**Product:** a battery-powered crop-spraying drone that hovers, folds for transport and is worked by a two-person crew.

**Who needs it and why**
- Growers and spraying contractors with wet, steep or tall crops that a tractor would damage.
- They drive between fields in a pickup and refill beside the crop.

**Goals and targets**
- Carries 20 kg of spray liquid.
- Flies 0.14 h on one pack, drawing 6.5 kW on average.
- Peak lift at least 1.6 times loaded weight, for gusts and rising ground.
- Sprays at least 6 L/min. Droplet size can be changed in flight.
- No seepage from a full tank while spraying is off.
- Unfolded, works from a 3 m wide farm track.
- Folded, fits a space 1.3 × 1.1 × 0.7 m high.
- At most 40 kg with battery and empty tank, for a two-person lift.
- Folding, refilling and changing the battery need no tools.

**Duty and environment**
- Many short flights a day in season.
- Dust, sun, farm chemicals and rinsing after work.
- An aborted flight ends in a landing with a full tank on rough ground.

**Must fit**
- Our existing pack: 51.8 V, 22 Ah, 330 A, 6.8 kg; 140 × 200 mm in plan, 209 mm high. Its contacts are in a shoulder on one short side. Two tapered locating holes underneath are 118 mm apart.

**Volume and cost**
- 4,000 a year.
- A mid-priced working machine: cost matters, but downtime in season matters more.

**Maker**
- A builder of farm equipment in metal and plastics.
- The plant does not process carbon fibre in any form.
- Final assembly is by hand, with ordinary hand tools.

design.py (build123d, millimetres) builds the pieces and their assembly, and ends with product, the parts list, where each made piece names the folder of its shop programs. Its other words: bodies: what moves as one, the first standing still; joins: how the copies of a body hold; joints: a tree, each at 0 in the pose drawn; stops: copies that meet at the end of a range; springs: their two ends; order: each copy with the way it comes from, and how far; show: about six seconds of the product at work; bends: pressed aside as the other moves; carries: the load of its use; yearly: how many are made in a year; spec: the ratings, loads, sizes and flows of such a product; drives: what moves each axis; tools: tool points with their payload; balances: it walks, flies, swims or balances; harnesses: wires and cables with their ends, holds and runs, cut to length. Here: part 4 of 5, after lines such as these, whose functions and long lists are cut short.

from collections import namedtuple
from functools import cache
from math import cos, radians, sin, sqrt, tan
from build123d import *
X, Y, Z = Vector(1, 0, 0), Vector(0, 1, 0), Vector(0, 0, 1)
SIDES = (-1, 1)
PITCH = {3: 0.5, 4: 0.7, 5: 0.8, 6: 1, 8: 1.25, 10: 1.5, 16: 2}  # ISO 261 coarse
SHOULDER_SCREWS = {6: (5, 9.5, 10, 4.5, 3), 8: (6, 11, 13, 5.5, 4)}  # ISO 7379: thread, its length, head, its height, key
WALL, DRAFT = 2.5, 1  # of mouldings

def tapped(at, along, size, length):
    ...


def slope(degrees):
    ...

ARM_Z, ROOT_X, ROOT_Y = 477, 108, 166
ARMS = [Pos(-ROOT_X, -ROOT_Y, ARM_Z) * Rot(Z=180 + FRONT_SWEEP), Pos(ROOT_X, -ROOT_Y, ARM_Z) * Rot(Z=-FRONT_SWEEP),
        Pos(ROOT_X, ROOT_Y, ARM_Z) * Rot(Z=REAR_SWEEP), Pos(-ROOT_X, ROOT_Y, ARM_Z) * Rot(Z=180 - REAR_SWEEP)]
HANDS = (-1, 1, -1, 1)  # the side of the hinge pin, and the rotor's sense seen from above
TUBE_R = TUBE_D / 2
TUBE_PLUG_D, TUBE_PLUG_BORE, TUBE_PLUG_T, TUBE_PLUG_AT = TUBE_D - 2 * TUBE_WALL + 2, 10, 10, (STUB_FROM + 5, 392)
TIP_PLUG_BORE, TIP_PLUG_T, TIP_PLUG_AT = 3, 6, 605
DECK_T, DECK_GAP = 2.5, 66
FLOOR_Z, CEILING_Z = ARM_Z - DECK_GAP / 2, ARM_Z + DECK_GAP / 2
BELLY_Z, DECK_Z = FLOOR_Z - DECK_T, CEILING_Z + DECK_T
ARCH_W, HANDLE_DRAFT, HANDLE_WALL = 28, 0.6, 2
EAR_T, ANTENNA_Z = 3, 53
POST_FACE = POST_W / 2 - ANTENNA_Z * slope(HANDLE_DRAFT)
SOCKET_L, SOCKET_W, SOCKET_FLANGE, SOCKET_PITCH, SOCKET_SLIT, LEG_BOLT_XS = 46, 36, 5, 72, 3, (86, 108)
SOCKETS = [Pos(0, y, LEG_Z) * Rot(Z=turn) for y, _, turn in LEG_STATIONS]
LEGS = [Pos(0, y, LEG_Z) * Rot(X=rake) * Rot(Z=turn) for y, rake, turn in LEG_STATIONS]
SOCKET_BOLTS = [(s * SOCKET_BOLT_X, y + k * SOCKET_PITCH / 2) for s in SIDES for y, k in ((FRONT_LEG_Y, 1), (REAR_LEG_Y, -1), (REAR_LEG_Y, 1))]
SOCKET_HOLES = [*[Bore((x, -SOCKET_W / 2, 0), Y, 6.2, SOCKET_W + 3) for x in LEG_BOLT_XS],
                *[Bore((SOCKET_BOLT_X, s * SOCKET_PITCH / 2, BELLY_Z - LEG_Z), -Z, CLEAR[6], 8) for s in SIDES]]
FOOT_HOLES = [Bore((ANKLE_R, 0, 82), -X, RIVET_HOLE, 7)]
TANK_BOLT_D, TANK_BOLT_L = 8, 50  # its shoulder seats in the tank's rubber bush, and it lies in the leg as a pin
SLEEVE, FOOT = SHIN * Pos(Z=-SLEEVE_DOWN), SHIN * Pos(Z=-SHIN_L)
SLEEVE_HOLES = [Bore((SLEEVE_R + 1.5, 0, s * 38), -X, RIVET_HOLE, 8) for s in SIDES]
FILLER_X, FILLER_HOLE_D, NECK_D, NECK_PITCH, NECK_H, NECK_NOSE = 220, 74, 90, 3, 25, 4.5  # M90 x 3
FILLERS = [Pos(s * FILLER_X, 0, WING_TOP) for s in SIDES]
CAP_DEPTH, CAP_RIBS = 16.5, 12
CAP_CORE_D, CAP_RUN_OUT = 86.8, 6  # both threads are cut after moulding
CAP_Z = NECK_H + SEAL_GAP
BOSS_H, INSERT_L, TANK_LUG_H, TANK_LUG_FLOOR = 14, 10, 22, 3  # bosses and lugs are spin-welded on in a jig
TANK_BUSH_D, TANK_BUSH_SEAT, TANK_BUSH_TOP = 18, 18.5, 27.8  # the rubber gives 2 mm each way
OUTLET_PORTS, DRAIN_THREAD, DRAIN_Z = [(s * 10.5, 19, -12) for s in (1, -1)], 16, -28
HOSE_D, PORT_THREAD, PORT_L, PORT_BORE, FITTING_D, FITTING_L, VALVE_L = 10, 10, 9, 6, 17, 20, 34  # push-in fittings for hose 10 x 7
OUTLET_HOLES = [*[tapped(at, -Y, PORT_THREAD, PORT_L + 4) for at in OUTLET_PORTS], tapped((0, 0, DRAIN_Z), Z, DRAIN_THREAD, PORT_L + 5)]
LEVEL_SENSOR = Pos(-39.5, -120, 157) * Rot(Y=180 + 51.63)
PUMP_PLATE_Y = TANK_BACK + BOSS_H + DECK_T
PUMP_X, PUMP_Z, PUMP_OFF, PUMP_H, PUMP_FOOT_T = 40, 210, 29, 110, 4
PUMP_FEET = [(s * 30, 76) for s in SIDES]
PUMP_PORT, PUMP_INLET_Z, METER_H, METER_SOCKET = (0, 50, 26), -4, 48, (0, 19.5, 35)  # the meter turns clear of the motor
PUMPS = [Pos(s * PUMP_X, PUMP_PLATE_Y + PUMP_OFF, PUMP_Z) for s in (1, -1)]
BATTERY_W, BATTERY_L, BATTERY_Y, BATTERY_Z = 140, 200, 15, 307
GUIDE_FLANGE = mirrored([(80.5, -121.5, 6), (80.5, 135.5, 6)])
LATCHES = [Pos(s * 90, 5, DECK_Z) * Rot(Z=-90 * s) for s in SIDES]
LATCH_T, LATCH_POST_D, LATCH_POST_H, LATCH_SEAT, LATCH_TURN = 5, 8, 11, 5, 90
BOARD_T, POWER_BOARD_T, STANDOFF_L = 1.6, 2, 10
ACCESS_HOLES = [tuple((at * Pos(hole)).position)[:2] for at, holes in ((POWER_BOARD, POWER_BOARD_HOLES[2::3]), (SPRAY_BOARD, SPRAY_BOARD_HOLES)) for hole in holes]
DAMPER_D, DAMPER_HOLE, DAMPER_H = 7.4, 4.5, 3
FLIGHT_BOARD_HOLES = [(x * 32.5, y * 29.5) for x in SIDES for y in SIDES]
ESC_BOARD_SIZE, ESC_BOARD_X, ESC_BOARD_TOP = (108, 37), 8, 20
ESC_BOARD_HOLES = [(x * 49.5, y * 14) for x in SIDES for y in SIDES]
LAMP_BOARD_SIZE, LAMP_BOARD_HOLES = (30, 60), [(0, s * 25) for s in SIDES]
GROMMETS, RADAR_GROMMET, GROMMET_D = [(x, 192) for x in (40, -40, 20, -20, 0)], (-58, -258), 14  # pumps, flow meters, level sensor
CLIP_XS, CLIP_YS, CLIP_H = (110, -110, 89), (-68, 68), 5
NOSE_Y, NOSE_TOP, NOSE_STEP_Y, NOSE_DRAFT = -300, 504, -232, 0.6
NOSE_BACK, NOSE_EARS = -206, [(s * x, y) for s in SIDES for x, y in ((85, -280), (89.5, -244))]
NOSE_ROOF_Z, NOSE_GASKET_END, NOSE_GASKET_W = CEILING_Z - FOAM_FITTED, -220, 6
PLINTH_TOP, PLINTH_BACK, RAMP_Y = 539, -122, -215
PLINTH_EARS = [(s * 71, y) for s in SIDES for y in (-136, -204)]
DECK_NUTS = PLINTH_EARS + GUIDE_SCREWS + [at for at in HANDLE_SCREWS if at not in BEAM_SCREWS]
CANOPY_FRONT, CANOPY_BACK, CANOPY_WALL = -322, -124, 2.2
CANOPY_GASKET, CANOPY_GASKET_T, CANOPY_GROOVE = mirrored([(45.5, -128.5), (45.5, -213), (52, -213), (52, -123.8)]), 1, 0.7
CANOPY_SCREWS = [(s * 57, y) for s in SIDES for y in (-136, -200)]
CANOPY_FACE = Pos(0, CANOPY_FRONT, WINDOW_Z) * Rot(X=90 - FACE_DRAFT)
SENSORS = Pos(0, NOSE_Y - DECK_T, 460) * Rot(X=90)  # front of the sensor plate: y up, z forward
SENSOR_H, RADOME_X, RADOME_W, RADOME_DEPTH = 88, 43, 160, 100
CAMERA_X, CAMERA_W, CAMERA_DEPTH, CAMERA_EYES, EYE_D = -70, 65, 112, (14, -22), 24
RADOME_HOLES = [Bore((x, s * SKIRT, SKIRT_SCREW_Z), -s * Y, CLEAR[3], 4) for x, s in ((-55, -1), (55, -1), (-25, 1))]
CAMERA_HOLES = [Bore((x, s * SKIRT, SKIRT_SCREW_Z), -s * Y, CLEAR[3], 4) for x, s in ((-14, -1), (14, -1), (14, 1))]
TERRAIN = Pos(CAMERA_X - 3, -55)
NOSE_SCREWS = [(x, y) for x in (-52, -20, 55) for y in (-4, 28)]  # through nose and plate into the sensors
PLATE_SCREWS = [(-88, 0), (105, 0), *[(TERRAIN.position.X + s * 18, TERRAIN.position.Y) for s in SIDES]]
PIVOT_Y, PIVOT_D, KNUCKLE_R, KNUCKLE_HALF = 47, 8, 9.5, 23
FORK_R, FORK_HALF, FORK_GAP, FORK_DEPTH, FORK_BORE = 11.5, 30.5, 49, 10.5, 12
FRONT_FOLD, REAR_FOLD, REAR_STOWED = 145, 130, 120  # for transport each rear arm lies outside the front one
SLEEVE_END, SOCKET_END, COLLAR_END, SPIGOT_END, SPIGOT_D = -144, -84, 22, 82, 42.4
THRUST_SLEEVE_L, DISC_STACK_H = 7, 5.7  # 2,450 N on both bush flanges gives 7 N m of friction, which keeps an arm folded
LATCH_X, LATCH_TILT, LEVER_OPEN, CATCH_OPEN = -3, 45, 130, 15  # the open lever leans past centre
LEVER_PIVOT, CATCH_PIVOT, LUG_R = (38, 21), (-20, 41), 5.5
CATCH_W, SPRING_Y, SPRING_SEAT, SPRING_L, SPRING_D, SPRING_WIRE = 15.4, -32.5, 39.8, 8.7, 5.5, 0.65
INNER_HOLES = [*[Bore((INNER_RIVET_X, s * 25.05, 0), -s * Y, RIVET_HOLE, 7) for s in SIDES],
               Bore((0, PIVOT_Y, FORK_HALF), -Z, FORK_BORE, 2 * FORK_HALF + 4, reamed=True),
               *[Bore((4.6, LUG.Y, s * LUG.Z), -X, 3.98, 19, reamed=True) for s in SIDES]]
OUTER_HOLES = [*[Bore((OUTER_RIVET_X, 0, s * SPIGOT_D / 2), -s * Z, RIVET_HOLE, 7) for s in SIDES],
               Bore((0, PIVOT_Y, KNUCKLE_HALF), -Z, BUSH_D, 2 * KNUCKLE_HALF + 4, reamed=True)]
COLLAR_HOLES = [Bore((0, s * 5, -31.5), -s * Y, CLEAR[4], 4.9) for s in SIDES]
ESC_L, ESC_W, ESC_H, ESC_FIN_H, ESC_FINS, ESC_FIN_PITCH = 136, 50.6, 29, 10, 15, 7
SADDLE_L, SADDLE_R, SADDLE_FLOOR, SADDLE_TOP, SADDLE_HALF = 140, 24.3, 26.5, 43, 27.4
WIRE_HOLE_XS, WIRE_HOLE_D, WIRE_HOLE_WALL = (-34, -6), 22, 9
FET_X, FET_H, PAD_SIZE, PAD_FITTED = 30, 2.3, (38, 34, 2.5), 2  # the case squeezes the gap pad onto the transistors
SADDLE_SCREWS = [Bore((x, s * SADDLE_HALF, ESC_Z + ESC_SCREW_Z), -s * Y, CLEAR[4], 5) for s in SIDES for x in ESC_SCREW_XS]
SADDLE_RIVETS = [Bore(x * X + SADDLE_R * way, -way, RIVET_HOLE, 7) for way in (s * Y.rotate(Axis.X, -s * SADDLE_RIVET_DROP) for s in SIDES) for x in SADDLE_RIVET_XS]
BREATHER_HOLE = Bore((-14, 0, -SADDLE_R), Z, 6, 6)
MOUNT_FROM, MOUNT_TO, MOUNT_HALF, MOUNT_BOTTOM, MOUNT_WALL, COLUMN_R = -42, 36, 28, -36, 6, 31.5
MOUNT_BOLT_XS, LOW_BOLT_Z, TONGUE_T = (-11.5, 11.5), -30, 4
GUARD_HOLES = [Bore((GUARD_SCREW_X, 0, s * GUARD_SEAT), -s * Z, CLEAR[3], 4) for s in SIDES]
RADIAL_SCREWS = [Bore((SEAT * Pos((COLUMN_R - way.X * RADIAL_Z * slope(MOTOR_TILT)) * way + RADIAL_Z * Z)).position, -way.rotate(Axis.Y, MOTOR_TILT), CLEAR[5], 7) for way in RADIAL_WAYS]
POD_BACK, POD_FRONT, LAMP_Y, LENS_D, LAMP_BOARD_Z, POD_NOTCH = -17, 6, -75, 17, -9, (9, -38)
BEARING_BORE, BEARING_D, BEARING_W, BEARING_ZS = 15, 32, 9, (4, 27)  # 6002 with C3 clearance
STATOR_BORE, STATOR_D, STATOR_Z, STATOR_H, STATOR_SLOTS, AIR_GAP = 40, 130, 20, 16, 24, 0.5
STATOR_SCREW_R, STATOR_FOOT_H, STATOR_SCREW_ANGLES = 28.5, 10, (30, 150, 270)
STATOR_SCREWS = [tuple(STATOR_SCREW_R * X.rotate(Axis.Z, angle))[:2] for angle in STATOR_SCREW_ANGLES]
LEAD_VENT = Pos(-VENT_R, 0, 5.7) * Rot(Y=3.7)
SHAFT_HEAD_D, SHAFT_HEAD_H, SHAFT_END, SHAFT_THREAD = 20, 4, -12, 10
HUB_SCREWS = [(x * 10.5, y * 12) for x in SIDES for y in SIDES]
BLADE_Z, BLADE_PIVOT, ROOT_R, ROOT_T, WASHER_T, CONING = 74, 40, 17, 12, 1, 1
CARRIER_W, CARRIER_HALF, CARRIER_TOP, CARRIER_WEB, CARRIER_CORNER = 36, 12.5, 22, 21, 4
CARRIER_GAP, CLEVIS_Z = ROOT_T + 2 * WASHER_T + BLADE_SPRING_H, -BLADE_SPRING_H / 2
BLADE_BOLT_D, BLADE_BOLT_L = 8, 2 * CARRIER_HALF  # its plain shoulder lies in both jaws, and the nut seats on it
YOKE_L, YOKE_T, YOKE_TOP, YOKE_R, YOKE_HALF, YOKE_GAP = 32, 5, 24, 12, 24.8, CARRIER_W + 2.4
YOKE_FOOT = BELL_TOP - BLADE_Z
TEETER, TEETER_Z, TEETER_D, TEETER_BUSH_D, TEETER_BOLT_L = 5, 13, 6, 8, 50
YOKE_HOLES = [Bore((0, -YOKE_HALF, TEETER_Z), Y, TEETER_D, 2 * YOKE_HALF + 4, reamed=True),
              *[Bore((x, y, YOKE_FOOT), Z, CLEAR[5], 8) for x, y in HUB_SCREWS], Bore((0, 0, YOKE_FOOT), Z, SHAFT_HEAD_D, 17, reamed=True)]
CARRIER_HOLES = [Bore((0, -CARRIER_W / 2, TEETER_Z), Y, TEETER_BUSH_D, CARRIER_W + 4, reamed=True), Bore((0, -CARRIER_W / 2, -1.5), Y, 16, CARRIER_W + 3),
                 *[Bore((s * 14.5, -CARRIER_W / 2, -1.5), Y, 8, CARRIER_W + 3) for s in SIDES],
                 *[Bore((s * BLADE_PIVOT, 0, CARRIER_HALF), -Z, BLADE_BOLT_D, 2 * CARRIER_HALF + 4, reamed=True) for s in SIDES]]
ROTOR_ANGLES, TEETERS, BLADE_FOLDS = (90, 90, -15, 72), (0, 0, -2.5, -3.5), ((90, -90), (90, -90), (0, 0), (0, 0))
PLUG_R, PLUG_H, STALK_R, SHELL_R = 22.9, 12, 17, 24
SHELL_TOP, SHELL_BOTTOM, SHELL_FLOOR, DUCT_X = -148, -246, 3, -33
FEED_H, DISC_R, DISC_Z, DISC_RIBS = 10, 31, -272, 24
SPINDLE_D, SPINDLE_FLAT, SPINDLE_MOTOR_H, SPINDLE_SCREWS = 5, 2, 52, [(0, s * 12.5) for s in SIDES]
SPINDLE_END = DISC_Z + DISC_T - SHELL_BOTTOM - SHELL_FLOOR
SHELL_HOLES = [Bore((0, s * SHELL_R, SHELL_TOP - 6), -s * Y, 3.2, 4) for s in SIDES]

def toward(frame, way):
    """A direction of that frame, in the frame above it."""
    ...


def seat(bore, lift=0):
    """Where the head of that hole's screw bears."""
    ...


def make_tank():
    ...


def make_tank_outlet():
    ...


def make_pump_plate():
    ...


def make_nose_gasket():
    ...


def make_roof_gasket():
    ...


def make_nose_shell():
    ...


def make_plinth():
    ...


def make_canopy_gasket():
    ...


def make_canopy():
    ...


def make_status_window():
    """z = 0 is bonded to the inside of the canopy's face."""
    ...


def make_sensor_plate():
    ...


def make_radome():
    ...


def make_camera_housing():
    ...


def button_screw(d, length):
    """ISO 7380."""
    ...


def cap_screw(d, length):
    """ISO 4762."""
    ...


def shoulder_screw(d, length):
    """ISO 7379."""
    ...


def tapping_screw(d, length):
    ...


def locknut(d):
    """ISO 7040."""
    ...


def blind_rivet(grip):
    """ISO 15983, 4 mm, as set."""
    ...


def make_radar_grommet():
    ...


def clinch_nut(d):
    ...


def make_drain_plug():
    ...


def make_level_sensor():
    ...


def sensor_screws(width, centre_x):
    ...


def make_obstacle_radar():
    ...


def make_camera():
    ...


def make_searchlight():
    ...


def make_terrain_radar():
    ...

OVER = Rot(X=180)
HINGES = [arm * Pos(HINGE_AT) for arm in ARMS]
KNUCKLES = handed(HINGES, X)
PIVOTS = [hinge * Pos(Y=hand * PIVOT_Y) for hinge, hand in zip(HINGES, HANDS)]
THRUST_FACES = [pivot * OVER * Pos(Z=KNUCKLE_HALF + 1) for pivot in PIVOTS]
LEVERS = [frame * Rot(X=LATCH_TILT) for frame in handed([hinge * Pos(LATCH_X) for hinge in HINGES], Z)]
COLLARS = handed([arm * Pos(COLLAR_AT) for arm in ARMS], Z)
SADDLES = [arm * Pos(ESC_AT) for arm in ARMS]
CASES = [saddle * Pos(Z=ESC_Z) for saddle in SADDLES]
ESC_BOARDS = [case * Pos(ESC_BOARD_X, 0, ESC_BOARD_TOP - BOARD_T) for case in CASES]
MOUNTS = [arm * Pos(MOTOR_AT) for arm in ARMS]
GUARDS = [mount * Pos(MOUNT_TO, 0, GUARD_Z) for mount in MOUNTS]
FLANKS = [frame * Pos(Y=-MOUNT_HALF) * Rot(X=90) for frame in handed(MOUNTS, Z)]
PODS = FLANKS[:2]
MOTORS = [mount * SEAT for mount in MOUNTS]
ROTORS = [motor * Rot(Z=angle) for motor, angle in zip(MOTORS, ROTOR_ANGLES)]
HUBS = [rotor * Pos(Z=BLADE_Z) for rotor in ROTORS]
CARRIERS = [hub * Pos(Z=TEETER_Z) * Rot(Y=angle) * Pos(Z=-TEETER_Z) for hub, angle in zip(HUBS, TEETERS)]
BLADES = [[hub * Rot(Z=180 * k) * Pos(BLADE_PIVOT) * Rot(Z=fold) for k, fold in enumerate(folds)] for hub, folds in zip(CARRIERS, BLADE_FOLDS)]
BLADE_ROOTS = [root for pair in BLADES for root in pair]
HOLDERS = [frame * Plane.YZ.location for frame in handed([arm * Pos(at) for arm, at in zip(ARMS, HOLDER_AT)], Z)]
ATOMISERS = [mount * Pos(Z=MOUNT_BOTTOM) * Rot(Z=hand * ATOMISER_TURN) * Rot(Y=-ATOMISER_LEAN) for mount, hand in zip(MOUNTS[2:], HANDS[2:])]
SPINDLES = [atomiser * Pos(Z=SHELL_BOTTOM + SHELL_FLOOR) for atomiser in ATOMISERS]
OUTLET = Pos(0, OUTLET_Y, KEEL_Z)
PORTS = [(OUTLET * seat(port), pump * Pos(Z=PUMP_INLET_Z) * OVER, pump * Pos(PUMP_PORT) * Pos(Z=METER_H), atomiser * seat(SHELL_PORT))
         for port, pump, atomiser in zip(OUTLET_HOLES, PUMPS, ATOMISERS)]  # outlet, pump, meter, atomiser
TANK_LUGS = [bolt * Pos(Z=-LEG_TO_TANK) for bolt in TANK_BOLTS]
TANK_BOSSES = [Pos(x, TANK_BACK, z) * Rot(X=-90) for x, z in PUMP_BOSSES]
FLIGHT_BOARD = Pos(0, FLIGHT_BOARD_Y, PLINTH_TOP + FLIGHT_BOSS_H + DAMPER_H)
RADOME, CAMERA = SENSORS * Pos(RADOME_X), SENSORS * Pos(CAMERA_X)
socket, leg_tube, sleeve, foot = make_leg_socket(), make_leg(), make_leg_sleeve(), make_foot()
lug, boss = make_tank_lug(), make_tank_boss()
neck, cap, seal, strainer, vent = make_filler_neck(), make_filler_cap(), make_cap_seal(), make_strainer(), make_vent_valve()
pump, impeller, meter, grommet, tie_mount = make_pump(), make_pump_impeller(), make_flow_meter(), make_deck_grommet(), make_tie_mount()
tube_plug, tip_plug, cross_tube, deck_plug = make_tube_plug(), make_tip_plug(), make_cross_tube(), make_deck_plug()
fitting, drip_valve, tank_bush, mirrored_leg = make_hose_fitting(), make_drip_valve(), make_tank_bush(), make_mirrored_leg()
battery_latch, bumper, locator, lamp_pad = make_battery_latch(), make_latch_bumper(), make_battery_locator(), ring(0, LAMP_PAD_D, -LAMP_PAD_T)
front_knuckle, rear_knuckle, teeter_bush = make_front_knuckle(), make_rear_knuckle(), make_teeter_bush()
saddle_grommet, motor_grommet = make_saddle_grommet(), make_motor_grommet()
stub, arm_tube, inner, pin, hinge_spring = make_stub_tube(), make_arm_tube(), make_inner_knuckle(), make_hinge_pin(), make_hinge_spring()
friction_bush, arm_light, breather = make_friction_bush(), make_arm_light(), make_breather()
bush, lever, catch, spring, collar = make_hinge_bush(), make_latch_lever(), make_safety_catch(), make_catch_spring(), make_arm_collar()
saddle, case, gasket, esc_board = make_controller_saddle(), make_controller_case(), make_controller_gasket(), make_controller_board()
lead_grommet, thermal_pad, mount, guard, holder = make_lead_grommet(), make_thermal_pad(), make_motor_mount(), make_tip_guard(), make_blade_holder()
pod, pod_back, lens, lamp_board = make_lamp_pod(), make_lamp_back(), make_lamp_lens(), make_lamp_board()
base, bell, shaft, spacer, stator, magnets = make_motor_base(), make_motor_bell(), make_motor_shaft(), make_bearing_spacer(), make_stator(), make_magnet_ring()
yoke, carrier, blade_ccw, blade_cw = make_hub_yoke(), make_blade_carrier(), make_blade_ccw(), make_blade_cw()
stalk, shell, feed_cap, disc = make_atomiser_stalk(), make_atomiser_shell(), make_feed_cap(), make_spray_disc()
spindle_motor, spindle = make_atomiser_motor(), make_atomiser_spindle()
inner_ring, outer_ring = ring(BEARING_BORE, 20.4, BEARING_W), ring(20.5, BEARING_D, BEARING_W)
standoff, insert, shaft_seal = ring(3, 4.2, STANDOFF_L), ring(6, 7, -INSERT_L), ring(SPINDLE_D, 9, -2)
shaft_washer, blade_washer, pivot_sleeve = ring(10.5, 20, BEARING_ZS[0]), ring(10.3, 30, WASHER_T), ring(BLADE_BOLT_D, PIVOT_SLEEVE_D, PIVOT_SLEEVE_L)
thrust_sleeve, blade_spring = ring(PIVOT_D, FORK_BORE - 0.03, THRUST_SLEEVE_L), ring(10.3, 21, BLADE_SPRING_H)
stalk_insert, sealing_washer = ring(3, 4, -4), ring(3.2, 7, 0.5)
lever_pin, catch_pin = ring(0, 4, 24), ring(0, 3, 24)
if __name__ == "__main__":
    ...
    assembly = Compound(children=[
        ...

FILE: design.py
        *[FLIGHT_BOARD * Pos(*at, BOARD_T + DAMPER_H) * tapping_screw(2.9, 16) for at in FLIGHT_BOARD_HOLES],  # Flight board screw
        *[Pos(*at, BELLY_Z) * grommet for at in GROMMETS],  # Deck grommet
        Pos(*RADAR_GROMMET, BELLY_Z) * make_radar_grommet(),  # Radar grommet-1
        *[Pos(*at, CEILING_Z) * deck_plug for at in ACCESS_HOLES if at[1] > GUIDE_FLANGE[1][1]],  # Deck plug
        *[Pos(x, y, FLOOR_Z) * tie_mount for x in CLIP_XS for y in CLIP_YS],  # Tie mount
        Location() * make_nose_shell(),  # Nose shell-1
        Pos(Z=FLOOR_Z) * make_nose_gasket(),  # Nose gasket-1
        Pos(Z=NOSE_ROOF_Z) * make_roof_gasket(),  # Roof gasket-1
        *[Pos(*at, FLOOR_Z + EAR_T) * button_screw(4, 8) for at in NOSE_EARS],  # Nose screw
        *[Pos(*at, BELLY_Z) * OVER * clinch_nut(4) for at in NOSE_EARS],  # Nose nut
        Location() * make_plinth(),  # Plinth-1
        *[Pos(*at, DECK_Z + EAR_T) * button_screw(4, 8) for at in PLINTH_EARS],  # Plinth screw
        *[Pos(*at, CEILING_Z) * OVER * clinch_nut(4) for at in DECK_NUTS],  # Deck nut
        Location() * make_canopy(),  # Canopy-1

        Pos(Z=PLINTH_TOP - CANOPY_GROOVE) * make_canopy_gasket(),  # Canopy gasket-1
        CANOPY_FACE * Pos(Z=-CANOPY_WALL) * make_status_window(),  # Status window-1
        *[Pos(*at, PLINTH_TOP + WALL) * tapping_screw(2.9, 9.5) for at in CANOPY_SCREWS],  # Canopy screw
        SENSORS * Pos(Z=-DECK_T) * make_sensor_plate(),  # Sensor plate-1
        RADOME * make_radome(),  # Radome-1
        RADOME * make_obstacle_radar(),  # Obstacle radar-1
        CAMERA * make_camera_housing(),  # Camera housing-1
        CAMERA * make_camera(),  # Camera-1
        CAMERA * Pos(0, CAMERA_EYES[0], CAMERA_DEPTH) * make_searchlight(),  # Searchlight-1
        SENSORS * TERRAIN * make_terrain_radar(),  # Terrain radar-1
        *[SENSORS * Pos(x, y, -DECK_T - WALL - (y + 19) * slope(NOSE_DRAFT)) * OVER * button_screw(4, 12) for x, y in NOSE_SCREWS],  # Sensor screw
        *[SENSORS * Pos(*at, -DECK_T) * OVER * button_screw(4, 10) for at in PLATE_SCREWS],  # Plate screw
        *[at * seat(hole, 0.03) * button_screw(3, 8) for at, holes in ((RADOME, RADOME_HOLES), (CAMERA, CAMERA_HOLES)) for hole in holes],  # Cover screw
        *[at * socket for at in SOCKETS],  # Leg socket
        *[Pos(*at, FLOOR_Z) * button_screw(6, 16) for at in SOCKET_BOLTS],  # Socket bolt
        *[Pos(*at, BELLY_Z - SOCKET_FLANGE) * OVER * locknut(6) for at in SOCKET_BOLTS],  # Socket nut
        *[at * leg_tube for at in LEGS[0::2]],  # Leg
        *[at * mirrored_leg for at in LEGS[1::2]],  # Mirrored leg
        *[at * cross_tube for at in SOCKETS[::2]],  # Cross tube
        *[at * seat(hole) * button_screw(6, 45) for at in SOCKETS for hole in SOCKET_HOLES[:2]],  # Leg bolt
        *[at * seat(hole, -SOCKET_W) * OVER * locknut(6) for at in SOCKETS for hole in SOCKET_HOLES[:2]],  # Leg nut
        *[at * SLEEVE * sleeve for at in LEGS],  # Leg sleeve
        *[at * SLEEVE * seat(hole) * blind_rivet(6.2) for at in LEGS for hole in SLEEVE_HOLES],  # Sleeve rivet
        *[at * FOOT * foot for at in LEGS],  # Foot
        *[at * FOOT * seat(FOOT_HOLES[0]) * blind_rivet(4.2) for at in LEGS],  # Foot rivet
        Location() * make_tank(),  # Tank-1
        *[at * lug for at in TANK_LUGS],  # Tank lug
        *[at * boss for at in TANK_BOSSES],  # Tank boss
        *[at * tank_bush for at in TANK_LUGS],  # Tank bush
        *[at * Pos(Z=BOSS_H) * insert for at in TANK_BOSSES],  # Tank insert
        *[at * Pos(Z=TANK_BUSH_SEAT + TANK_BOLT_L) * shoulder_screw(TANK_BOLT_D, TANK_BOLT_L) for at in TANK_LUGS],  # Tank bolt
        *[at * neck for at in FILLERS],  # Filler neck
        *[at * strainer for at in FILLERS],  # Strainer
        *[at * Pos(Z=CAP_Z) * cap for at in FILLERS],  # Filler cap
        *[at * Pos(Z=CAP_Z) * seal for at in FILLERS],  # Cap seal
        *[at * Pos(Z=CAP_Z) * vent for at in FILLERS],  # Vent valve
        OUTLET * make_tank_outlet(),  # Tank outlet-1
        OUTLET * seat(OUTLET_HOLES[2]) * make_drain_plug(),  # Drain plug-1
        LEVEL_SENSOR * make_level_sensor(),  # Level sensor-1
        Pos(Y=PUMP_PLATE_Y) * Rot(X=90) * make_pump_plate(),  # Pump plate-1
        *[at * Pos(Z=BOSS_H + DECK_T) * button_screw(6, 12) for at in TANK_BOSSES],  # Pump plate screw
        *[at * pump for at in PUMPS],  # Pump
        *[at * impeller for at in PUMPS],  # Pump impeller
        *[at * Pos(x, PUMP_FOOT_T - PUMP_OFF, z) * Rot(X=-90) * button_screw(4, 10) for at in PUMPS for x, z in PUMP_FEET],  # Pump screw
        *[at * Pos(x, -PUMP_OFF - DECK_T, z) * Rot(X=90) * clinch_nut(4) for at in PUMPS for x, z in PUMP_FEET],  # Pump nut
        *[at * Pos(PUMP_PORT) * meter for at in PUMPS],  # Flow meter
        *[at * stub for at in ARMS],  # Stub tube
        *[at * inner for at in KNUCKLES],  # Inner knuckle
        *[at * seat(hole, 0.05) * blind_rivet(4) for at in HINGES for hole in INNER_HOLES[:2]],  # Stub rivet
        *[at * front_knuckle for at in KNUCKLES[:2]],  # Front knuckle
        *[at * rear_knuckle for at in KNUCKLES[2:]],  # Rear knuckle
        *[at * seat(hole, TUBE_R - SPIGOT_D / 2) * blind_rivet(5.7) for at in HINGES for hole in OUTER_HOLES[:2]],  # Arm rivet
        *[at * Pos(Z=KNUCKLE_HALF) * friction_bush for at in PIVOTS],  # Friction bush
        *[at * OVER * Pos(Z=KNUCKLE_HALF) * bush for at in PIVOTS],  # Hinge bush
        *[at * Pos(Z=FORK_HALF) * pin for at in PIVOTS],  # Hinge pin
        *[at * thrust_sleeve for at in THRUST_FACES],  # Thrust sleeve
        *[at * Pos(Z=THRUST_SLEEVE_L) * hinge_spring for at in THRUST_FACES],  # Hinge spring
        *[at * Pos(Z=THRUST_SLEEVE_L + DISC_STACK_H) * locknut(PIVOT_D) for at in THRUST_FACES],  # Hinge nut
        *[at * lever for at in LEVERS],  # Latch lever
        *[at * Pos(-12, *LEVER_PIVOT) * Rot(Y=90) * lever_pin for at in LEVERS],  # Lever pin
        *[at * catch for at in LEVERS],  # Safety catch
        *[at * Pos(-12, *CATCH_PIVOT) * Rot(Y=90) * catch_pin for at in LEVERS],  # Catch pin
        *[at * Pos(0, SPRING_Y, SPRING_SEAT) * spring for at in LEVERS],  # Catch spring
        *[at * arm_tube for at in ARMS],  # Arm tube
        *[at * Pos(x - TUBE_PLUG_T / 2) * Rot(Y=90) * tube_plug for at in ARMS for x in TUBE_PLUG_AT],  # Tube plug
        *[at * Pos(TIP_PLUG_AT - TIP_PLUG_T / 2) * Rot(Y=90) * tip_plug for at in ARMS],  # Tip plug
        *[at * collar for at in COLLARS],  # Arm collar
        *[at * seat(COLLAR_HOLES[0]) * button_screw(4, 16) for at in COLLARS],  # Collar screw
        *[at * seat(COLLAR_HOLES[1]) * locknut(4) for at in COLLARS],  # Collar nut
        *[at * saddle for at in SADDLES],  # Controller saddle
        *[at * seat(hole) * blind_rivet(3.2) for at in SADDLES for hole in SADDLE_RIVETS],  # Saddle rivet
        *[at * Pos(x, 0, SADDLE_FLOOR - WIRE_HOLE_WALL) * saddle_grommet for at in SADDLES for x in WIRE_HOLE_XS],  # Saddle grommet
        *[at * seat(BREATHER_HOLE) * breather for at in SADDLES],  # Breather
        *[at * Pos(Z=SADDLE_FLOOR) * gasket for at in SADDLES],  # Controller gasket
        *[at * case for at in CASES],  # Controller case
        *[at * Pos(Z=ESC_H) * arm_light for at in CASES],  # Arm light
        *[at * seat(hole) * button_screw(4, 8) for at in SADDLES for hole in SADDLE_SCREWS],  # Case screw
        *[at * esc_board for at in ESC_BOARDS],  # Controller board
        *[at * Pos(hole) * OVER * button_screw(3, 6) for at in ESC_BOARDS for hole in ESC_BOARD_HOLES],  # Controller board screw
        *[at * Pos(FET_X, 0, ESC_BOARD_TOP + FET_H) * thermal_pad for at in CASES],  # Thermal pad
        *[at * Pos(ESC_L / 2) * lead_grommet for at in CASES],  # Lead grommet
        *[at * mount for at in MOUNTS],  # Motor mount
        *[at * Pos(x, 0, TONGUE_T) * cap_screw(5, 70) for at in PODS for x in MOUNT_BOLT_XS],  # Front mount bolt
        *[at * Pos(x) * cap_screw(5, 65) for at in FLANKS[2:] for x in MOUNT_BOLT_XS],  # Rear mount bolt
        *[at * Pos(0, LOW_BOLT_Z, TONGUE_T) * button_screw(5, 16) for at in PODS],  # Pod screw
        *[at * Pos(0, LOW_BOLT_Z, PLUG_R + 0.18 - MOUNT_HALF) * OVER * locknut(5) for at in PODS],  # Pod nut
        *[at * Pos(x, 0, -2 * MOUNT_HALF) * OVER * locknut(5) for at in FLANKS for x in MOUNT_BOLT_XS],  # Mount nut
        *[at * guard for at in GUARDS],  # Tip guard
        *[at * seat(hole, 0.03) * button_screw(3, 8) for at in GUARDS for hole in GUARD_HOLES],  # Guard screw
        *[at * pod for at in PODS],  # Lamp pod
        *[at * pod_back for at in PODS],  # Lamp back
        *[at * Pos(Y=LAMP_Y) * lens for at in PODS],  # Lamp lens
        *[at * Pos(0, LAMP_Y, LAMP_BOARD_Z) * lamp_board for at in PODS],  # Lamp board
        *[at * Pos(0, LAMP_Y, LAMP_BOARD_Z) * lamp_pad for at in PODS],  # Lamp pad
        *[at * Pos(x, LAMP_Y + y, POD_BACK - 2) * OVER * tapping_screw(2.9, 19) for at in PODS for x, y in LAMP_BOARD_HOLES],  # Lamp screw
        *[at * base for at in MOTORS],  # Motor base
        *[at * LEAD_VENT * motor_grommet for at in MOTORS],  # Motor grommet
        *[at * seat(hole, 0.15) * button_screw(5, 12) for at in MOUNTS for hole in RADIAL_SCREWS],  # Motor screw
        *[at * Pos(Z=STATOR_Z) * stator for at in MOTORS],  # Stator
        *[at * Pos(*hole, STATOR_Z + STATOR_FOOT_H) * button_screw(4, 20) for at in MOTORS for hole in STATOR_SCREWS],  # Stator screw
        *[at * Pos(Z=z) * outer_ring for at in MOTORS for z in BEARING_ZS],  # Bearing outer ring
        *[at * Pos(Z=z) * inner_ring for at in MOTORS for z in BEARING_ZS],  # Bearing inner ring
        *[at * Pos(Z=BEARING_ZS[0] + BEARING_W) * spacer for at in ROTORS],  # Bearing spacer
        *[at * bell for at in ROTORS],  # Motor bell
        *[at * Pos(Z=STATOR_Z - 1) * magnets for at in ROTORS],  # Magnet ring
        *[at * shaft for at in ROTORS],  # Motor shaft
        *[at * shaft_washer for at in ROTORS],  # Shaft washer
        *[at * OVER * locknut(SHAFT_THREAD) for at in ROTORS],  # Shaft nut
        *[at * yoke for at in HUBS],  # Hub yoke
        *[at * Pos(*hole, YOKE_FOOT + YOKE_T) * cap_screw(5, 12) for at in HUBS for hole in HUB_SCREWS],  # Hub screw
        *[at * carrier for at in CARRIERS],  # Blade carrier
        *[at * end * teeter_bush for at in CARRIERS for end in (seat(CARRIER_HOLES[0]), seat(CARRIER_HOLES[0], -CARRIER_W) * OVER)],  # Teeter bush
        *[at * seat(YOKE_HOLES[0]) * shoulder_screw(TEETER_D, TEETER_BOLT_L) for at in HUBS],  # Hub bolt
        *[at * seat(YOKE_HOLES[0], -TEETER_BOLT_L) * OVER * locknut(5) for at in HUBS],  # Hub nut
        *[at * Pos(Z=CLEVIS_Z - CARRIER_GAP / 2) * pivot_sleeve for at in BLADE_ROOTS],  # Blade sleeve
        *[at * Pos(Z=CLEVIS_Z - CARRIER_GAP / 2) * blade_spring for at in BLADE_ROOTS],  # Blade spring
        *[at * blade_cw for pair in BLADES[0::2] for at in pair],  # Blade CW
        *[at * blade_ccw for pair in BLADES[1::2] for at in pair],  # Blade CCW
        *[at * side * Pos(Z=ROOT_T / 2) * blade_washer for at in BLADE_ROOTS for side in (Location(), OVER)],  # Blade washer
        *[at * Pos(Z=CARRIER_HALF) * shoulder_screw(BLADE_BOLT_D, BLADE_BOLT_L) for at in BLADE_ROOTS],  # Blade bolt
        *[at * Pos(Z=-CARRIER_HALF) * OVER * locknut(6) for at in BLADE_ROOTS],  # Blade nut
        *[at * holder for at in HOLDERS],  # Blade holder
        *[at * stalk for at in ATOMISERS],  # Atomiser stalk
        *[at * Pos(Y=LOW_BOLT_Z) * cap_screw(5, 65) for at in FLANKS[2:]],  # Stalk bolt
        *[at * Pos(0, LOW_BOLT_Z, -2 * MOUNT_HALF) * OVER * locknut(5) for at in FLANKS[2:]],  # Stalk nut
        *[at * seat(hole, -WALL - 0.35) * stalk_insert for at in ATOMISERS for hole in SHELL_HOLES],  # Stalk insert
        *[at * shell for at in ATOMISERS],  # Atomiser shell
        *[at * seat(hole) * button_screw(3, 8) for at in ATOMISERS for hole in SHELL_HOLES],  # Shell screw
        *[at * Pos(Z=SHELL_BOTTOM) * feed_cap for at in ATOMISERS],  # Feed cap
        *[at * spindle_motor for at in SPINDLES],  # Atomiser motor
        *[at * spindle for at in SPINDLES],  # Atomiser spindle
        *[at * shaft_seal for at in SPINDLES],  # Spindle seal
        *[at * Pos(*hole, -SHELL_FLOOR - 0.5) * sealing_washer for at in SPINDLES for hole in SPINDLE_SCREWS],  # Sealing washer
        *[at * Pos(*hole, -SHELL_FLOOR - 0.5) * OVER * button_screw(3, 8) for at in SPINDLES for hole in SPINDLE_SCREWS],  # Atomiser motor screw
        *[at * Pos(Z=DISC_Z) * disc for at in ATOMISERS],  # Spray disc
        *[at * Pos(Z=DISC_Z) * OVER * button_screw(3, 8) for at in ATOMISERS],  # Disc screw
        *[line[0] * fitting for line in PORTS],  # Tank coupling
        *[at * fitting for line in PORTS for at in line[1:3]],  # Hose fitting
        *[line[3] * drip_valve for line in PORTS],  # Drip valve
    ])


# The product

def of(piece, count, group=0):
    """The names of that many copies; with a group, those of that arm, leg or side."""
    return [f"{piece}-{group * count + k + 1}" for k in range(count)]


def each(group, *pieces):
    """The copies of one arm, leg or side; a piece that it has several of comes with its count, and a copy stands for itself."""
    return [name for piece in pieces for name in (of(*piece, group) if isinstance(piece, tuple) else [piece] if "-" in piece else of(piece, 1, group))]


def point(frame, *at):
    return [round(v, 3) for v in (frame * Pos(*at or (0, 0, 0))).position]


def way(frame, direction):
    return [round(v, 5) for v in toward(frame, direction)]


def blade_name(n):
    return f"Blade {'CCW' if HANDS[n // 2] > 0 else 'CW'}-{n // 4 * 2 + n % 2 + 1}"


def fittings(i):
    """Of one spray line, from the tank to the atomiser."""
    return each(i, "Tank coupling", ("Hose fitting", 2), "Drip valve")


def every(joint, value, *numbers):
    return {f"{joint} {n}": value for n in numbers or (1, 2, 3, 4)}


def stowed(i):
    """The moves that lay a rotor's blades along its arm."""
    moves = {f"blade {i + 1}{side}": to - now for side, to, now in zip("ab", BLADE_FOLDS[0], BLADE_FOLDS[i])}
    moves |= {f"rotor {i + 1}": HANDS[i] * (ROTOR_ANGLES[0] - ROTOR_ANGLES[i]) % 360, f"teeter {i + 1}": -TEETERS[i]}
    return {joint: angle for joint, angle in moves.items() if angle}


def made(material, finish, *names, **more):
    return {name: {"folder": name.lower().replace(" ", "_"), "material": material, "finish": finish, **more} for name in names}


def bought(sold_as, finish, *names, **more):
    return {name: {"bought": sold_as, "finish": finish, **more} for name in names}


def thread(size, start, end, male=False, pitch=None):
    return {"male": male, "d": size, "pitch": pitch or PITCH[size], "from": list(start), "to": list(end)}


def threads(bores):
    return [thread(b.d, b.at, Vector(b.at) + b.along * b.thread) for b in bores if b.thread]


def shoulder_bolt(name, d, length, grams, material="stainless steel 304"):
    size, threaded = SHOULDER_SCREWS[d][:2]
    return bought(f"shoulder screw ISO 7379 {d} x {length}", STEEL, name, material=material, grams=grams, threads=[thread(size, (0, 0, -length), (0, 0, -length - threaded), True)])


def sensor_threads(width, centre_x, bores):
    return threads([tapped((x, y, 0), Z, 4, 9) for x, y in sensor_screws(width, centre_x)] + [tapped(Vector(b.at) + b.along * WALL, b.along, 3, 7) for b in bores])


BLACK, RED, ANODISED, PAINTED, STEEL = "#202124 plastic", "#e03a1e plastic", "#26272a anodised", "#202124 paint", "stainless steel"
NECK_THREAD = thread(NECK_D, (0, 0, NECK_H - NECK_NOSE), (0, 0, 9), True, NECK_PITCH)
CAP_THREAD = thread(NECK_D, (0, 0, -CAP_DEPTH), (0, 0, -CAP_RUN_OUT), False, NECK_PITCH)
PORT_STUD = thread(PORT_THREAD, (0, 0, 0), (0, 0, 1 - PORT_L), True)
ANTENNA_THREADS = threads([tapped((0, HANDLE_WALL - POST_FACE, 0), Y, 4, 9)])
ROTOR_KIT = "frameless outrunner motor kit 130 x 16, 80 rpm/V, 52 V, 1.8 kW, 4 kW peak"
PUMP_UNIT = "self-priming impeller pump with brushless motor and driver, 52 V 50 W, 3.5 L/min at 1 bar"
ATOMISER_UNIT = "sealed brushless motor 36 x 52 with driver, 52 V 120 W, 10000 rpm"
CAMERA_UNIT = "pilot camera module with searchlight, 12 V 8 W"
PIECES = {
    **made("aluminium 5052-H32", ANODISED, "Lower deck", "Upper deck", "Battery tray", "Sensor plate", "Pump plate"),
    **made("aluminium 6063-T6", ANODISED, "Root clamp", "Side beam", "Tail beam", "Leg socket", "Controller saddle"),
    **made("aluminium 6061-T6", ANODISED, "Leg", "Mirrored leg", "Cross tube", "Stub tube", "Arm tube", "Hub yoke", "Blade carrier"),
    **made("aluminium A380", PAINTED, "Inner knuckle", "Front knuckle", "Rear knuckle", "Controller case", "Motor mount", "Motor base", "Motor bell", "Lamp back"),
    **made("stainless steel 304", STEEL, "Bearing spacer"),
    **made("stainless spring steel 301", STEEL, "Catch spring"),
    **made("stainless steel 420", STEEL, "Motor shaft", "Hinge pin"),
    **made("PA6-GF30", BLACK, "Handle", "Leg sleeve", "Arm collar", "Battery latch", "Lamp pod", "Atomiser stalk", "Atomiser shell", "Feed cap"),
    **made("PA6-GF30", BLACK, "Blade CW", "Blade CCW"),
    **made("PA6-GF30", RED, "Latch lever", "Safety catch"),
    **made("ASA", BLACK, "Nose shell", "Plinth", "Camera housing", "Battery guide"),
    **made("ASA", RED, "Canopy", "Tip guard"),
    **made("PC", "#2c2d30 plastic", "Radome", "Status window"),
    **made("PC", "white plastic", "Arm light"),
    **made("acetal (POM)", BLACK, "Spray disc", "Battery locator"),
    **made("HDPE", "white plastic", "Tank", "Tank lug", "Tank boss", "Tank outlet"),
    **made("HDPE", "white plastic", "Filler neck", threads=[NECK_THREAD]),
    **made("PP", BLACK, "Filler cap", threads=[CAP_THREAD]),
    **made("PP", BLACK, "Strainer"),
    **made("rubber EPDM", "black rubber", "Foot", "Lead grommet", "Hatch lid"),
    **made("rubber FKM", "black rubber", "Cap seal"),
    **made("foam", "#2a2b2d plastic", "Blade holder", "Tube plug", "Tip plug", "Controller gasket", "Front bay seal", "Rear bay seal",
           "Guide gasket", "Guide collar", "Socket gasket", "Nose gasket", "Roof gasket", "Canopy gasket"),
    **made("FR4", "green", "Power board", "Spray board", "Flight board", "Controller board", "Lamp board"),
    **bought(ROTOR_KIT, "copper", "Stator", material="electrical steel M270-35A", grams=720),
    **bought(ROTOR_KIT, "steel", "Magnet ring", material="mild steel S235", grams=320),
    **bought("BEARING 6002", "steel", "Bearing inner ring", "Bearing outer ring"),
    **bought(ATOMISER_UNIT, ANODISED, "Atomiser motor", grams=155, threads=threads([tapped((*at, 0), Z, 3, 7) for at in SPINDLE_SCREWS])),
    **bought(ATOMISER_UNIT, STEEL, "Atomiser spindle", material="stainless steel 316", grams=8, threads=threads([tapped((0, 0, SPINDLE_END), Z, 3, 8)])),
    **bought("shaft seal 5 x 9 x 2", "black rubber", "Spindle seal", material="rubber FKM", grams=0.2),
    **bought(PUMP_UNIT, BLACK, "Pump", grams=290,
             threads=[thread(13.16, PUMP_PORT, Vector(PUMP_PORT) - 12 * Z, False, 1.337), *threads([tapped((0, 0, PUMP_INLET_Z), Z, PORT_THREAD, PORT_L)])]),
    **bought(PUMP_UNIT, STEEL, "Pump impeller", grams=25),
    **bought("turbine flow meter G1/4, 0.3 to 6 L/min, 5 V", BLACK, "Flow meter", material="acetal (POM)", grams=35,
             threads=[thread(13.16, (0, 0, 0), (0, 0, -9), True, 1.337), *threads([tapped((0, 0, METER_H), -Z, PORT_THREAD, PORT_L)])]),
    **bought("capacitive level sensor in a weld-on housing, 5 V", BLACK, "Level sensor", material="HDPE", grams=20),
    **bought("push-in tank vent valve 6 mm", "black rubber", "Vent valve", material="rubber FKM", grams=1),
    **bought("lithium smart battery 14S 51.8 V 22 Ah 15C with protection, thermistor, fuse and switch", BLACK, "Battery", material="PC-ABS V0", grams=6800),
    **bought("blade battery socket 60 V 200 A, 350 A peak, with anti-spark and data contacts", BLACK, "Battery socket", material="PA6-GF30 V0", grams=70),
    **bought("scanning obstacle radar module 77 GHz, 12 V 6 W, CAN", ANODISED, "Obstacle radar", grams=330, threads=sensor_threads(RADOME_W, RADOME_X, RADOME_HOLES)),
    **bought(CAMERA_UNIT, "black plastic", "Camera", grams=140, threads=sensor_threads(CAMERA_W, CAMERA_X, CAMERA_HOLES)),
    **bought(CAMERA_UNIT, "#e6d88a plastic", "Searchlight", grams=6),
    **bought("terrain radar module 24 GHz, 12 V 2 W, CAN", BLACK, "Terrain radar", grams=95,
             threads=threads([tapped((x - TERRAIN.position.X, 0, 0), Z, 4, 9) for x, _ in PLATE_SCREWS[2:]])),
    **bought("helical RTK antenna 22 x 64 with lead", BLACK, "Antenna", grams=22, threads=ANTENNA_THREADS),
    **bought("dual-band dipole aerial 0.9 and 2.4 GHz, 13 x 64, with lead", BLACK, "Radio aerial", grams=9, threads=ANTENNA_THREADS),
    **bought("LED collimator lens 17 mm", "white plastic", "Lamp lens", material="acrylic", grams=2),
    **bought("ultra-soft thermal gap pad 38 x 34 x 2.5", "grey rubber", "Thermal pad", material="silicone", grams=7.5),
    **bought("ultra-soft thermal gap pad 12 round x 1.25", "grey rubber", "Lamp pad", material="silicone", grams=0.4),
    **bought("gel vibration damper 7.4 x 7.6 with flanged sleeve, for 1.6 board, 0.5 N/mm", "#5b8fd0 rubber", "Board damper", material="silicone", grams=0.5),
    **bought("push-in rubber bumper 8 x 5", "black rubber", "Latch bumper", material="rubber EPDM", grams=0.3),
    **bought("flanged rubber bush 18 x 25 with bonded M6 sleeve", "black rubber", "Tank bush", material="rubber EPDM", grams=10, threads=threads([tapped((0, 0, TANK_BUSH_SEAT), -Z, 6, 13)])),
    **bought("flanged plain bearing 8 x 10 x 8, fibre-filled, 80 MPa", "grey plastic", "Hinge bush", material="PA6-GF30", grams=0.4),
    **bought("flanged plain bearing 8 x 10 x 8.5, flange 15 x 1.5, fibre-filled, 80 MPa", BLACK, "Friction bush", material="PA6-GF30", grams=0.5),
    **bought("spacer sleeve 8 x 12 x 7", STEEL, "Thrust sleeve", material="stainless steel 304", grams=3.5),
    **bought("stack of six disc springs DIN 2093 A 16, 6.1 free, 2450 N at 5.7 high", STEEL, "Hinge spring", material="stainless spring steel 301", grams=6.3),
    **bought("membrane breather with 6 mm stem", BLACK, "Breather", material="PA6", grams=0.7),
    **bought("flanged plain bearing 6 x 8 x 8, fibre-filled, 80 MPa", "grey plastic", "Teeter bush", material="PA6-GF30", grams=0.3),
    **bought("PTFE thrust washer 10.3 x 30 x 1", "grey plastic", "Blade washer", material="PTFE", grams=1.4),
    **bought("wave spring washer 10.3 x 21 x 0.4, 1.6 free, 150 N at 0.8 high", STEEL, "Blade spring", material="stainless spring steel 301", grams=0.8),
    **bought("spacer sleeve 8 x 10 x 14.7", STEEL, "Blade sleeve", material="stainless steel 304", grams=3),
    **bought("slit sealing grommet 14 x 2.5 for 4 mm cable", "black rubber", "Deck grommet", material="rubber EPDM", grams=1),
    **bought("slit sealing grommet 14 x 2.5 for 3.4 mm cable", "black rubber", "Radar grommet", material="rubber EPDM", grams=1),
    **bought("rubber grommet 22 x 9", "black rubber", "Saddle grommet", material="rubber EPDM", grams=2),
    **bought("rubber grommet 18 x 3", "black rubber", "Motor grommet", material="silicone", grams=1),
    **bought("blind rubber grommet 8 x 2.5", "black rubber", "Deck plug", material="rubber EPDM", grams=0.5),
    **bought("adhesive cable tie mount 19 x 19", BLACK, "Tie mount", material="PA6", grams=0.8),
    **bought("push-in fitting M10 with face seal, for 10 mm hose", BLACK, "Hose fitting", material="acetal (POM)", grams=6, threads=[PORT_STUD]),
    **bought("self-sealing push-in fitting M10 with face seal, for 10 mm hose", BLACK, "Tank coupling", material="acetal (POM)", grams=8, threads=[PORT_STUD]),
    **bought("anti-drip diaphragm check valve M10, opens at 0.2 bar, push-in for 10 mm hose", BLACK, "Drip valve", material="acetal (POM)", grams=12, threads=[PORT_STUD]),
    **bought("winged drain plug M16 with face seal", BLACK, "Drain plug", material="PP", grams=4, threads=[thread(DRAIN_THREAD, (0, 0, 0), (0, 0, 1 - PORT_L), True)]),
    **bought("blind rivet ISO 15983 4 mm", STEEL, "Sleeve rivet", "Foot rivet", "Stub rivet", "Arm rivet", "Saddle rivet", material="stainless steel 304", grams=1, set=True),
    # Every screw that has no locknut and goes into metal carries a thread-locking patch
    **bought("ISO4762 M6x80", STEEL, "Clamp bolt"),
    **bought("ISO4762 M6x85", STEEL, "Long clamp bolt"),
    **bought("ISO4762 M5x12", STEEL, "Hub screw"),
    **bought("ISO7380 M3x6", STEEL, "Controller board screw"),
    **bought("ISO7380 M3x8", STEEL, "Board screw", "Cover screw", "Guard screw", "Atomiser motor screw", "Disc screw", "Shell screw"),
    **bought("ISO7380 M3x12", STEEL, "Battery socket screw"),
    **bought("ISO7380 M4x8", STEEL, "Tray screw", "Lower beam screw", "Upper beam screw", "Nose screw", "Plinth screw", "Case screw"),
    **bought("ISO7380 M4x10", STEEL, "Handle screw", "Guide screw", "Antenna screw", "Plate screw", "Pump screw"),
    **bought("ISO7380 M4x12", STEEL, "Sensor screw"),
    **bought("ISO7380 M4x16", STEEL, "Collar screw"),
    **bought("ISO7380 M4x20", STEEL, "Stator screw"),
    **bought("ISO7380 M5x12", STEEL, "Motor screw", "Clamp screw"),
    **bought("ISO7380 M5x20", STEEL, "Latch screw"),
    **bought("ISO7380 M5x16", STEEL, "Key screw"),
    **bought("ISO7380 M5x16", "blackened steel", "Pod screw"),
    **bought("ISO4762 M5x70", STEEL, "Front mount bolt"),
    **bought("ISO4762 M5x65", STEEL, "Rear mount bolt", "Stalk bolt"),
    **bought("ISO7380 M6x12", STEEL, "Pump plate screw"),
    **bought("ISO7380 M6x16", STEEL, "Socket bolt"),
    **bought("ISO7380 M6x45", STEEL, "Leg bolt"),
    **shoulder_bolt("Hub bolt", TEETER_D, TEETER_BOLT_L, 15),
    **shoulder_bolt("Tank bolt", TANK_BOLT_D, TANK_BOLT_L, 29),
    **shoulder_bolt("Blade bolt", BLADE_BOLT_D, BLADE_BOLT_L, 17, "stainless steel 420"),
    **bought("TAPPING 2.9x9.5", STEEL, "Locator screw", "Canopy screw"),
    **bought("TAPPING 2.9x16", STEEL, "Flight board screw"),
    **bought("TAPPING 2.9x19", STEEL, "Lamp screw"),
    **bought("INSERT M3x4", "brass", "Stalk insert"),
    **bought("NYLON M3", "white plastic", "Sealing washer"),
    **bought("ISO10511 M4", STEEL, "Collar nut"),
    **bought("ISO7040 M5", STEEL, "Mount nut", "Hub nut", "Pod nut", "Stalk nut"),
    **bought("CLINCH M4", STEEL, "Tray nut", "Nose nut", "Deck nut", "Pump nut"),
    **bought("CLINCH M5", STEEL, "Latch nut"),
    **bought("ISO7040 M6", STEEL, "Clamp nut", "Socket nut", "Leg nut", "Blade nut"),
    **bought("ISO7040 M8", STEEL, "Hinge nut"),
    **bought("ISO7040 M10", STEEL, "Shaft nut"),
    **bought("hardened spacer washer 10.5 x 20 x 4", STEEL, "Shaft washer", material="stainless steel 420", grams=7),
    **bought("wave spring washer 8.4 x 14 x 0.2, 2 free, 30 N at 1 high", STEEL, "Latch washer", material="stainless spring steel 301", grams=0.2),
    **bought(f"spacer sleeve 5.2 x {LATCH_POST_D} x {LATCH_POST_H}", STEEL, "Latch post", material="stainless steel 304", grams=2.5),
    **bought("large washer ISO 7093 5.3 x 15 x 1", STEEL, "Post washer", material="stainless steel 304", grams=1.2),
    **bought("ISO2338 4x24", STEEL, "Lever pin"),
    **bought("grooved pin ISO 8740 3 x 24", STEEL, "Catch pin", material="stainless steel 304", grams=1.3),
    **bought("STANDOFF M3x10", STEEL, "Standoff"),

    **bought("INSERT M6x10", "brass", "Tank insert"),
}

OUTER, FOLDS = of("Front knuckle", 2) + of("Rear knuckle", 2), (FRONT_FOLD, FRONT_FOLD, REAR_FOLD, REAR_FOLD)
TANK_MOUNTS, TANK_NUTS = of("Tank lug", 4) + of("Tank boss", 4), of("Tank bush", 4) + of("Tank insert", 4)
BAY_SEALS = of("Front bay seal", 2) + of("Rear bay seal", 2)
BODIES = {"frame": ["Lower deck-1"], "battery": ["Battery-1"]}
JOINS = [*[[name, "Lower deck-1", "press"] for name in of("Standoff", 12) + of("Tray nut", 4) + of("Nose nut", 4)],
         *[[name, "Lower deck-1", "glue"] for name in each(0, ("Tie mount", 6), "Guide collar", "Nose gasket", *BAY_SEALS)],
         *[[*each(0, *pair), "glue"] for pair in (("Roof gasket", "Nose shell"), ("Guide gasket", "Upper deck"), ("Socket gasket", "Battery socket"), ("Canopy gasket", "Plinth"))],
         *[[name, "Upper deck-1", "press"] for name in of("Latch nut", 2) + of("Deck nut", 12)], *[[name, "Tank-1", "rests"] for name in of("Strainer", 2)],
         *[[name, "Pump plate-1", "press"] for name in of("Pump nut", 4)], ["Battery socket-1", "Power board-1", "solder"], ["Status window-1", "Canopy-1", "glue"],
         *[[name, "Tank-1", "weld"] for name in each(0, *TANK_MOUNTS, ("Filler neck", 2), "Tank outlet", "Level sensor")],  # spin and hot-plate welds
         *[[*pair, "press"] for pair in zip(TANK_NUTS, TANK_MOUNTS)]]  # the inserts are knurled and melted in
JOINTS = [{"name": "battery", "type": "slide", "on": "frame", "moves": "battery", "at": [0, BATTERY_Y, ARM_Z], "axis": [0, 0, 1], "range": [0, 225], "comes_out": True,
           "after": every("battery latch", LATCH_TURN, 1, 2), "holds_by": "hand"}]  # seated, the latches hold it
BENDS = [[name, other] for name in of("Latch bumper", 2) for other in ("Battery-1", "Battery guide-1")]
STOPS, SPRINGS, DRIVES = [{"joint": "battery", "at": 0, "between": ["Battery-1", "Battery tray-1"]}], [], []

for i, hand in enumerate(HANDS):
    arm, latch, pawl, rotor, teeter, fold = (f"{name} {i + 1}" for name in ("arm", "latch", "catch", "rotor", "teeter", "fold"))
    lamp = each(i, "Lamp pod", "Lamp back", "Lamp lens", "Lamp board", "Lamp pad", ("Lamp screw", 2), ("Front mount bolt", 2), "Pod screw", "Pod nut")
    sprayer = each(i - 2, ("Rear mount bolt", 2), "Atomiser stalk", "Stalk bolt", "Stalk nut", ("Stalk insert", 2), "Atomiser shell", ("Shell screw", 2), ("Sealing washer", 2),
                   "Feed cap", "Atomiser motor", "Spindle seal", ("Atomiser motor screw", 2), "Drip valve")
    BODIES[arm] = each(i, OUTER[i], "Tip plug", ("Saddle grommet", 2), "Motor grommet", ("Arm rivet", 2), "Friction bush", "Hinge bush", "Arm tube", "Arm collar", "Collar screw", "Collar nut", "Controller saddle", ("Saddle rivet", 4),
                       "Breather", "Controller gasket", "Controller case", "Arm light", ("Case screw", 4), "Controller board", ("Controller board screw", 4), "Thermal pad", "Lead grommet", "Motor mount",
                       ("Mount nut", 2), "Tip guard", ("Guard screw", 2), "Motor base", ("Motor screw", 4), "Stator", ("Stator screw", 3), ("Bearing outer ring", 2)) + (lamp if i < 2 else sprayer)
    BODIES[arm] += of("Tube plug", 2, i)[1:]
    BODIES[latch] = each(i, "Latch lever", "Catch pin", "Catch spring")
    flapping = [s * TEETER - TEETERS[i] for s in SIDES]
    BODIES[pawl] = each(i, "Safety catch")
    BODIES[rotor] = each(i, "Motor bell", "Magnet ring", "Motor shaft", ("Bearing inner ring", 2), "Bearing spacer", "Shaft washer", "Shaft nut", "Hub yoke", ("Hub screw", 4),
                         "Hub bolt", "Hub nut")
    BODIES[teeter] = each(i, "Blade carrier", ("Teeter bush", 2), ("Blade sleeve", 2), ("Blade spring", 2), ("Blade washer", 4), ("Blade bolt", 2), ("Blade nut", 2))
    JOINS += [[*each(i, a, b), kind] for a, b, kind in (
        ("Stub tube", "Inner knuckle", "glue"), ("Arm tube", OUTER[i], "glue"), ("Lever pin", "Inner knuckle", "press"), ("Catch pin", "Latch lever", "press"),
        ("Arm collar", "Arm tube", "clamp"), ("Motor mount", "Arm tube", "glue"), ("Magnet ring", "Motor bell", "glue"), ("Motor shaft", "Motor bell", "press"),
        ("Thermal pad", "Controller case", "glue"), ("Controller gasket", "Controller saddle", "glue"), ("Root clamp", "Stub tube", "clamp"),
        ("Controller saddle", "Arm tube", "glue"), ("Tip plug", "Arm tube", "press"), ("Arm light", "Controller case", "glue"), ("Breather", "Controller saddle", "glue"),
        ("Friction bush", OUTER[i], "press"), ("Hinge bush", OUTER[i], "press"))]
    JOINS += [[*pair, "press"] for pair in zip(of("Tube plug", 2, i), each(i, "Stub tube", "Arm tube"))]
    JOINS += [[name, *each(i, b), "press"] for a, b in (("Teeter bush", "Blade carrier"), ("Bearing outer ring", "Motor base")) for name in of(a, 2, i)]
    JOINTS += [
        {"name": latch, "type": "hinge", "on": "frame", "moves": latch, "at": point(LEVERS[i], 0, *LEVER_PIVOT), "axis": way(LEVERS[i], -X), "range": [0, LEVER_OPEN],
         "after": {pawl: CATCH_OPEN}, "holds_by": "hand"},  # shut, its wedge and the catch hold it; open, its weight
        {"name": pawl, "type": "hinge", "on": latch, "moves": pawl, "at": point(LEVERS[i], 0, *CATCH_PIVOT), "axis": way(LEVERS[i], -X), "range": [0, CATCH_OPEN]},
        {"name": fold, "type": "hinge", "on": "frame", "moves": arm, "at": point(PIVOTS[i]), "axis": [0, 0, hand], "range": [0, FOLDS[i]],
         "after": {**stowed(i), pawl: CATCH_OPEN, latch: LEVER_OPEN}, "holds_by": each(i, "Thrust sleeve", "Hinge bush")},
        {"name": rotor, "type": "hinge", "on": arm, "moves": rotor, "at": point(MOTORS[i], 0, 0, STATOR_Z), "axis": way(MOTORS[i], hand * Z)},
        {"name": teeter, "type": "hinge", "on": rotor, "moves": teeter, "at": point(HUBS[i], 0, 0, TEETER_Z), "axis": way(HUBS[i], Y), "range": flapping,
         "holds_by": "load"}]  # it floats in flight, and at rest the friction of its bushes holds it
    STOPS += [{"joint": joint, "at": at, "between": each(i, a, b)} for joint, ends, a, b in (
        (fold, (0, FOLDS[i]), OUTER[i], "Inner knuckle"), (latch, (0, LEVER_OPEN), "Latch lever", "Inner knuckle"), (pawl, (0, CATCH_OPEN), "Safety catch", "Latch lever"),
        (teeter, flapping, "Blade carrier", "Hub yoke")) for at in ends]
    SPRINGS.append({"copy": f"Catch spring-{i + 1}", "from": [pawl, point(LEVERS[i], 0, SPRING_Y, SPRING_SEAT)], "to": [latch, point(LEVERS[i], 0, SPRING_Y, SPRING_SEAT + SPRING_L)]})
    DRIVES.append({"joint": rotor, "by": each(i, "Stator", "Magnet ring"), "rated": 7, "peak": 12, "speed": 3000 * 6})

for n, root in enumerate(BLADE_ROOTS):
    name, folded = f"blade {n // 2 + 1}{'ab'[n % 2]}", BLADE_FOLDS[n // 2][n % 2]
    BODIES[name] = [blade_name(n)]
    JOINTS.append({"name": name, "type": "hinge", "on": f"teeter {n // 2 + 1}", "moves": name, "at": point(root), "axis": way(root, Z), "range": [-90 - folded, 90 - folded],
                   "holds_by": [f"Blade washer-{2 * n + 2}", blade_name(n)]})

for i in range(2):
    holder, spinner, pumping, filler, button = (f"{name} {i + 1}" for name in ("holder", "atomiser", "pump", "cap", "battery latch"))
    BODIES |= {holder: each(i, "Blade holder"), spinner: each(i, "Atomiser spindle", "Spray disc", "Disc screw"), pumping: each(i, "Pump impeller"),
               filler: each(i, "Filler cap", "Cap seal", "Vent valve"), button: each(i, "Battery latch", "Latch bumper")}
    JOINS += [[*each(i, a, b), kind] for a, b, kind in (("Lamp lens", "Lamp pod", "glue"), ("Feed cap", "Atomiser shell", "weld"),  # ultrasonic weld
                                                        ("Spindle seal", "Atomiser shell", "press"), ("Vent valve", "Filler cap", "press"), ("Cap seal", "Filler cap", "press"),
                                                        ("Lamp pad", "Lamp board", "glue"), ("Latch bumper", "Battery latch", "press"))]
    JOINS += [[name, f"Atomiser stalk-{i + 1}", "press"] for name in of("Stalk insert", 2, i)]  # knurled and melted in
    STOPS += [{"joint": button, "at": at, "between": each(i, "Battery latch", "Battery guide-1")} for at in (0, LATCH_TURN)]
    JOINTS += [
        {"name": button, "type": "hinge", "on": "frame", "moves": button, "at": point(LATCHES[i], 0, 0, LATCH_SEAT), "axis": [0, 0, 1], "range": [0, LATCH_TURN],
         "holds_by": each(i, "Latch washer", "Battery latch")},
        {"name": holder, "type": "slide", "on": f"arm {i + 1}", "moves": holder, "at": point(HOLDERS[i]), "axis": way(HOLDERS[i], X), "range": [0, 200],
         "loose": True},  # its foam jaws spring over the tube
        {"name": spinner, "type": "hinge", "on": f"arm {i + 3}", "moves": spinner, "at": point(SPINDLES[i]), "axis": way(SPINDLES[i], -Z)},
        {"name": pumping, "type": "hinge", "on": "frame", "moves": pumping, "at": point(PUMPS[i], 0, 0, 40), "axis": [0, 0, 1]},
        {"name": filler, "type": "screw", "on": "frame", "moves": filler, "at": point(FILLERS[i], 0, 0, NECK_H), "axis": [0, 0, 1], "pitch": NECK_PITCH, "range": [0, 1800], "comes_out": True}]
    DRIVES += [{"joint": spinner, "by": each(i, "Atomiser motor", "Atomiser spindle"), "rated": 0.09, "peak": 0.17, "speed": 10000 * 6},
               {"joint": pumping, "by": each(i, "Pump", "Pump impeller"), "rated": 0.12, "peak": 0.25, "speed": 3000 * 6}]


def put(names, direction=Z, travel=40, frame=Location()):
    return {"put": [names] if isinstance(names, str) else names, "from": way(frame, direction), "travel": travel}


def fasten(names, bores, frame, travel=20):
    """One step for each screw or rivet, along its own hole."""
    return [put(name, -bore.along, travel, frame) for name, bore in zip(names, bores)]


def group(name, first, *steps):
    return {"group": name, "steps": [{"put": [first] if isinstance(first, str) else first}, *steps]}


def motor_steps(i):
    at, n = MOTORS[i], i + 1
    bearings = [each(2 * i + k, "Bearing outer ring", "Bearing inner ring") for k in range(2)]
    return [group(f"bell {n}", f"Motor bell-{n}", put(f"Motor shaft-{n}", Z, 70, at), put(f"Magnet ring-{n}", -Z, 60, at)),
            group(f"motor {n}", f"Motor base-{n}", put(f"Motor grommet-{n}", Z, 15, at), put(bearings[0], -Z, 40, at), put(f"Bearing spacer-{n}", Z, 40, at), put(bearings[1], Z, 30, at), put(f"Stator-{n}", Z, 30, at),
                  put(of("Stator screw", 3, i), Z, 30, at), put(f"@bell {n}", Z, 70, at), put(f"Shaft washer-{n}", -Z, 30, at), put(f"Shaft nut-{n}", -Z, 30, at))]


def lamp_steps(i):
    at, n = PODS[i], i + 1
    return [group(f"lamp {n}", f"Lamp pod-{n}", *[put(each(i, piece), -Z, 30, at) for piece in ("Lamp lens", "Lamp board", "Lamp pad", "Lamp back", ("Lamp screw", 2))]),
            put(f"@lamp {n}", Z, 60, at), put(each(i, ("Front mount bolt", 2), "Pod screw"), Z, 80, at),
            {"put": [f"Pod nut-{n}"], "path": [way(at, -20 * Z), [0, 0, -20]]}]


def atomiser_steps(i):
    at, n = ATOMISERS[i], i + 1
    return [group(f"atomiser {n}", f"Atomiser shell-{n}", put(f"Spindle seal-{n}", Z, 120, at), put(each(i, "Atomiser motor", "Atomiser spindle"), Z, 150, at),
                  *[put(each(i, piece), -Z, 40, at) for piece in (("Sealing washer", 2), ("Atomiser motor screw", 2), "Feed cap", "Spray disc", "Disc screw")],
                  put(f"Drip valve-{n}", Z, 20, at)),
            put(f"@atomiser {n}", -Z, 30, at), *fasten(of("Shell screw", 2, i), SHELL_HOLES, at)]


def stalk_steps(i):
    at, n = FLANKS[i + 2], i + 1
    return [group(f"stalk {n}", f"Atomiser stalk-{n}", *fasten(of("Stalk insert", 2, i), SHELL_HOLES, ATOMISERS[i])), put(f"@stalk {n}", -Z, 30),
            put(each(i, ("Rear mount bolt", 2), "Stalk bolt"), Z, 80, at), put(f"Stalk nut-{n}", -Z, 20, at)]
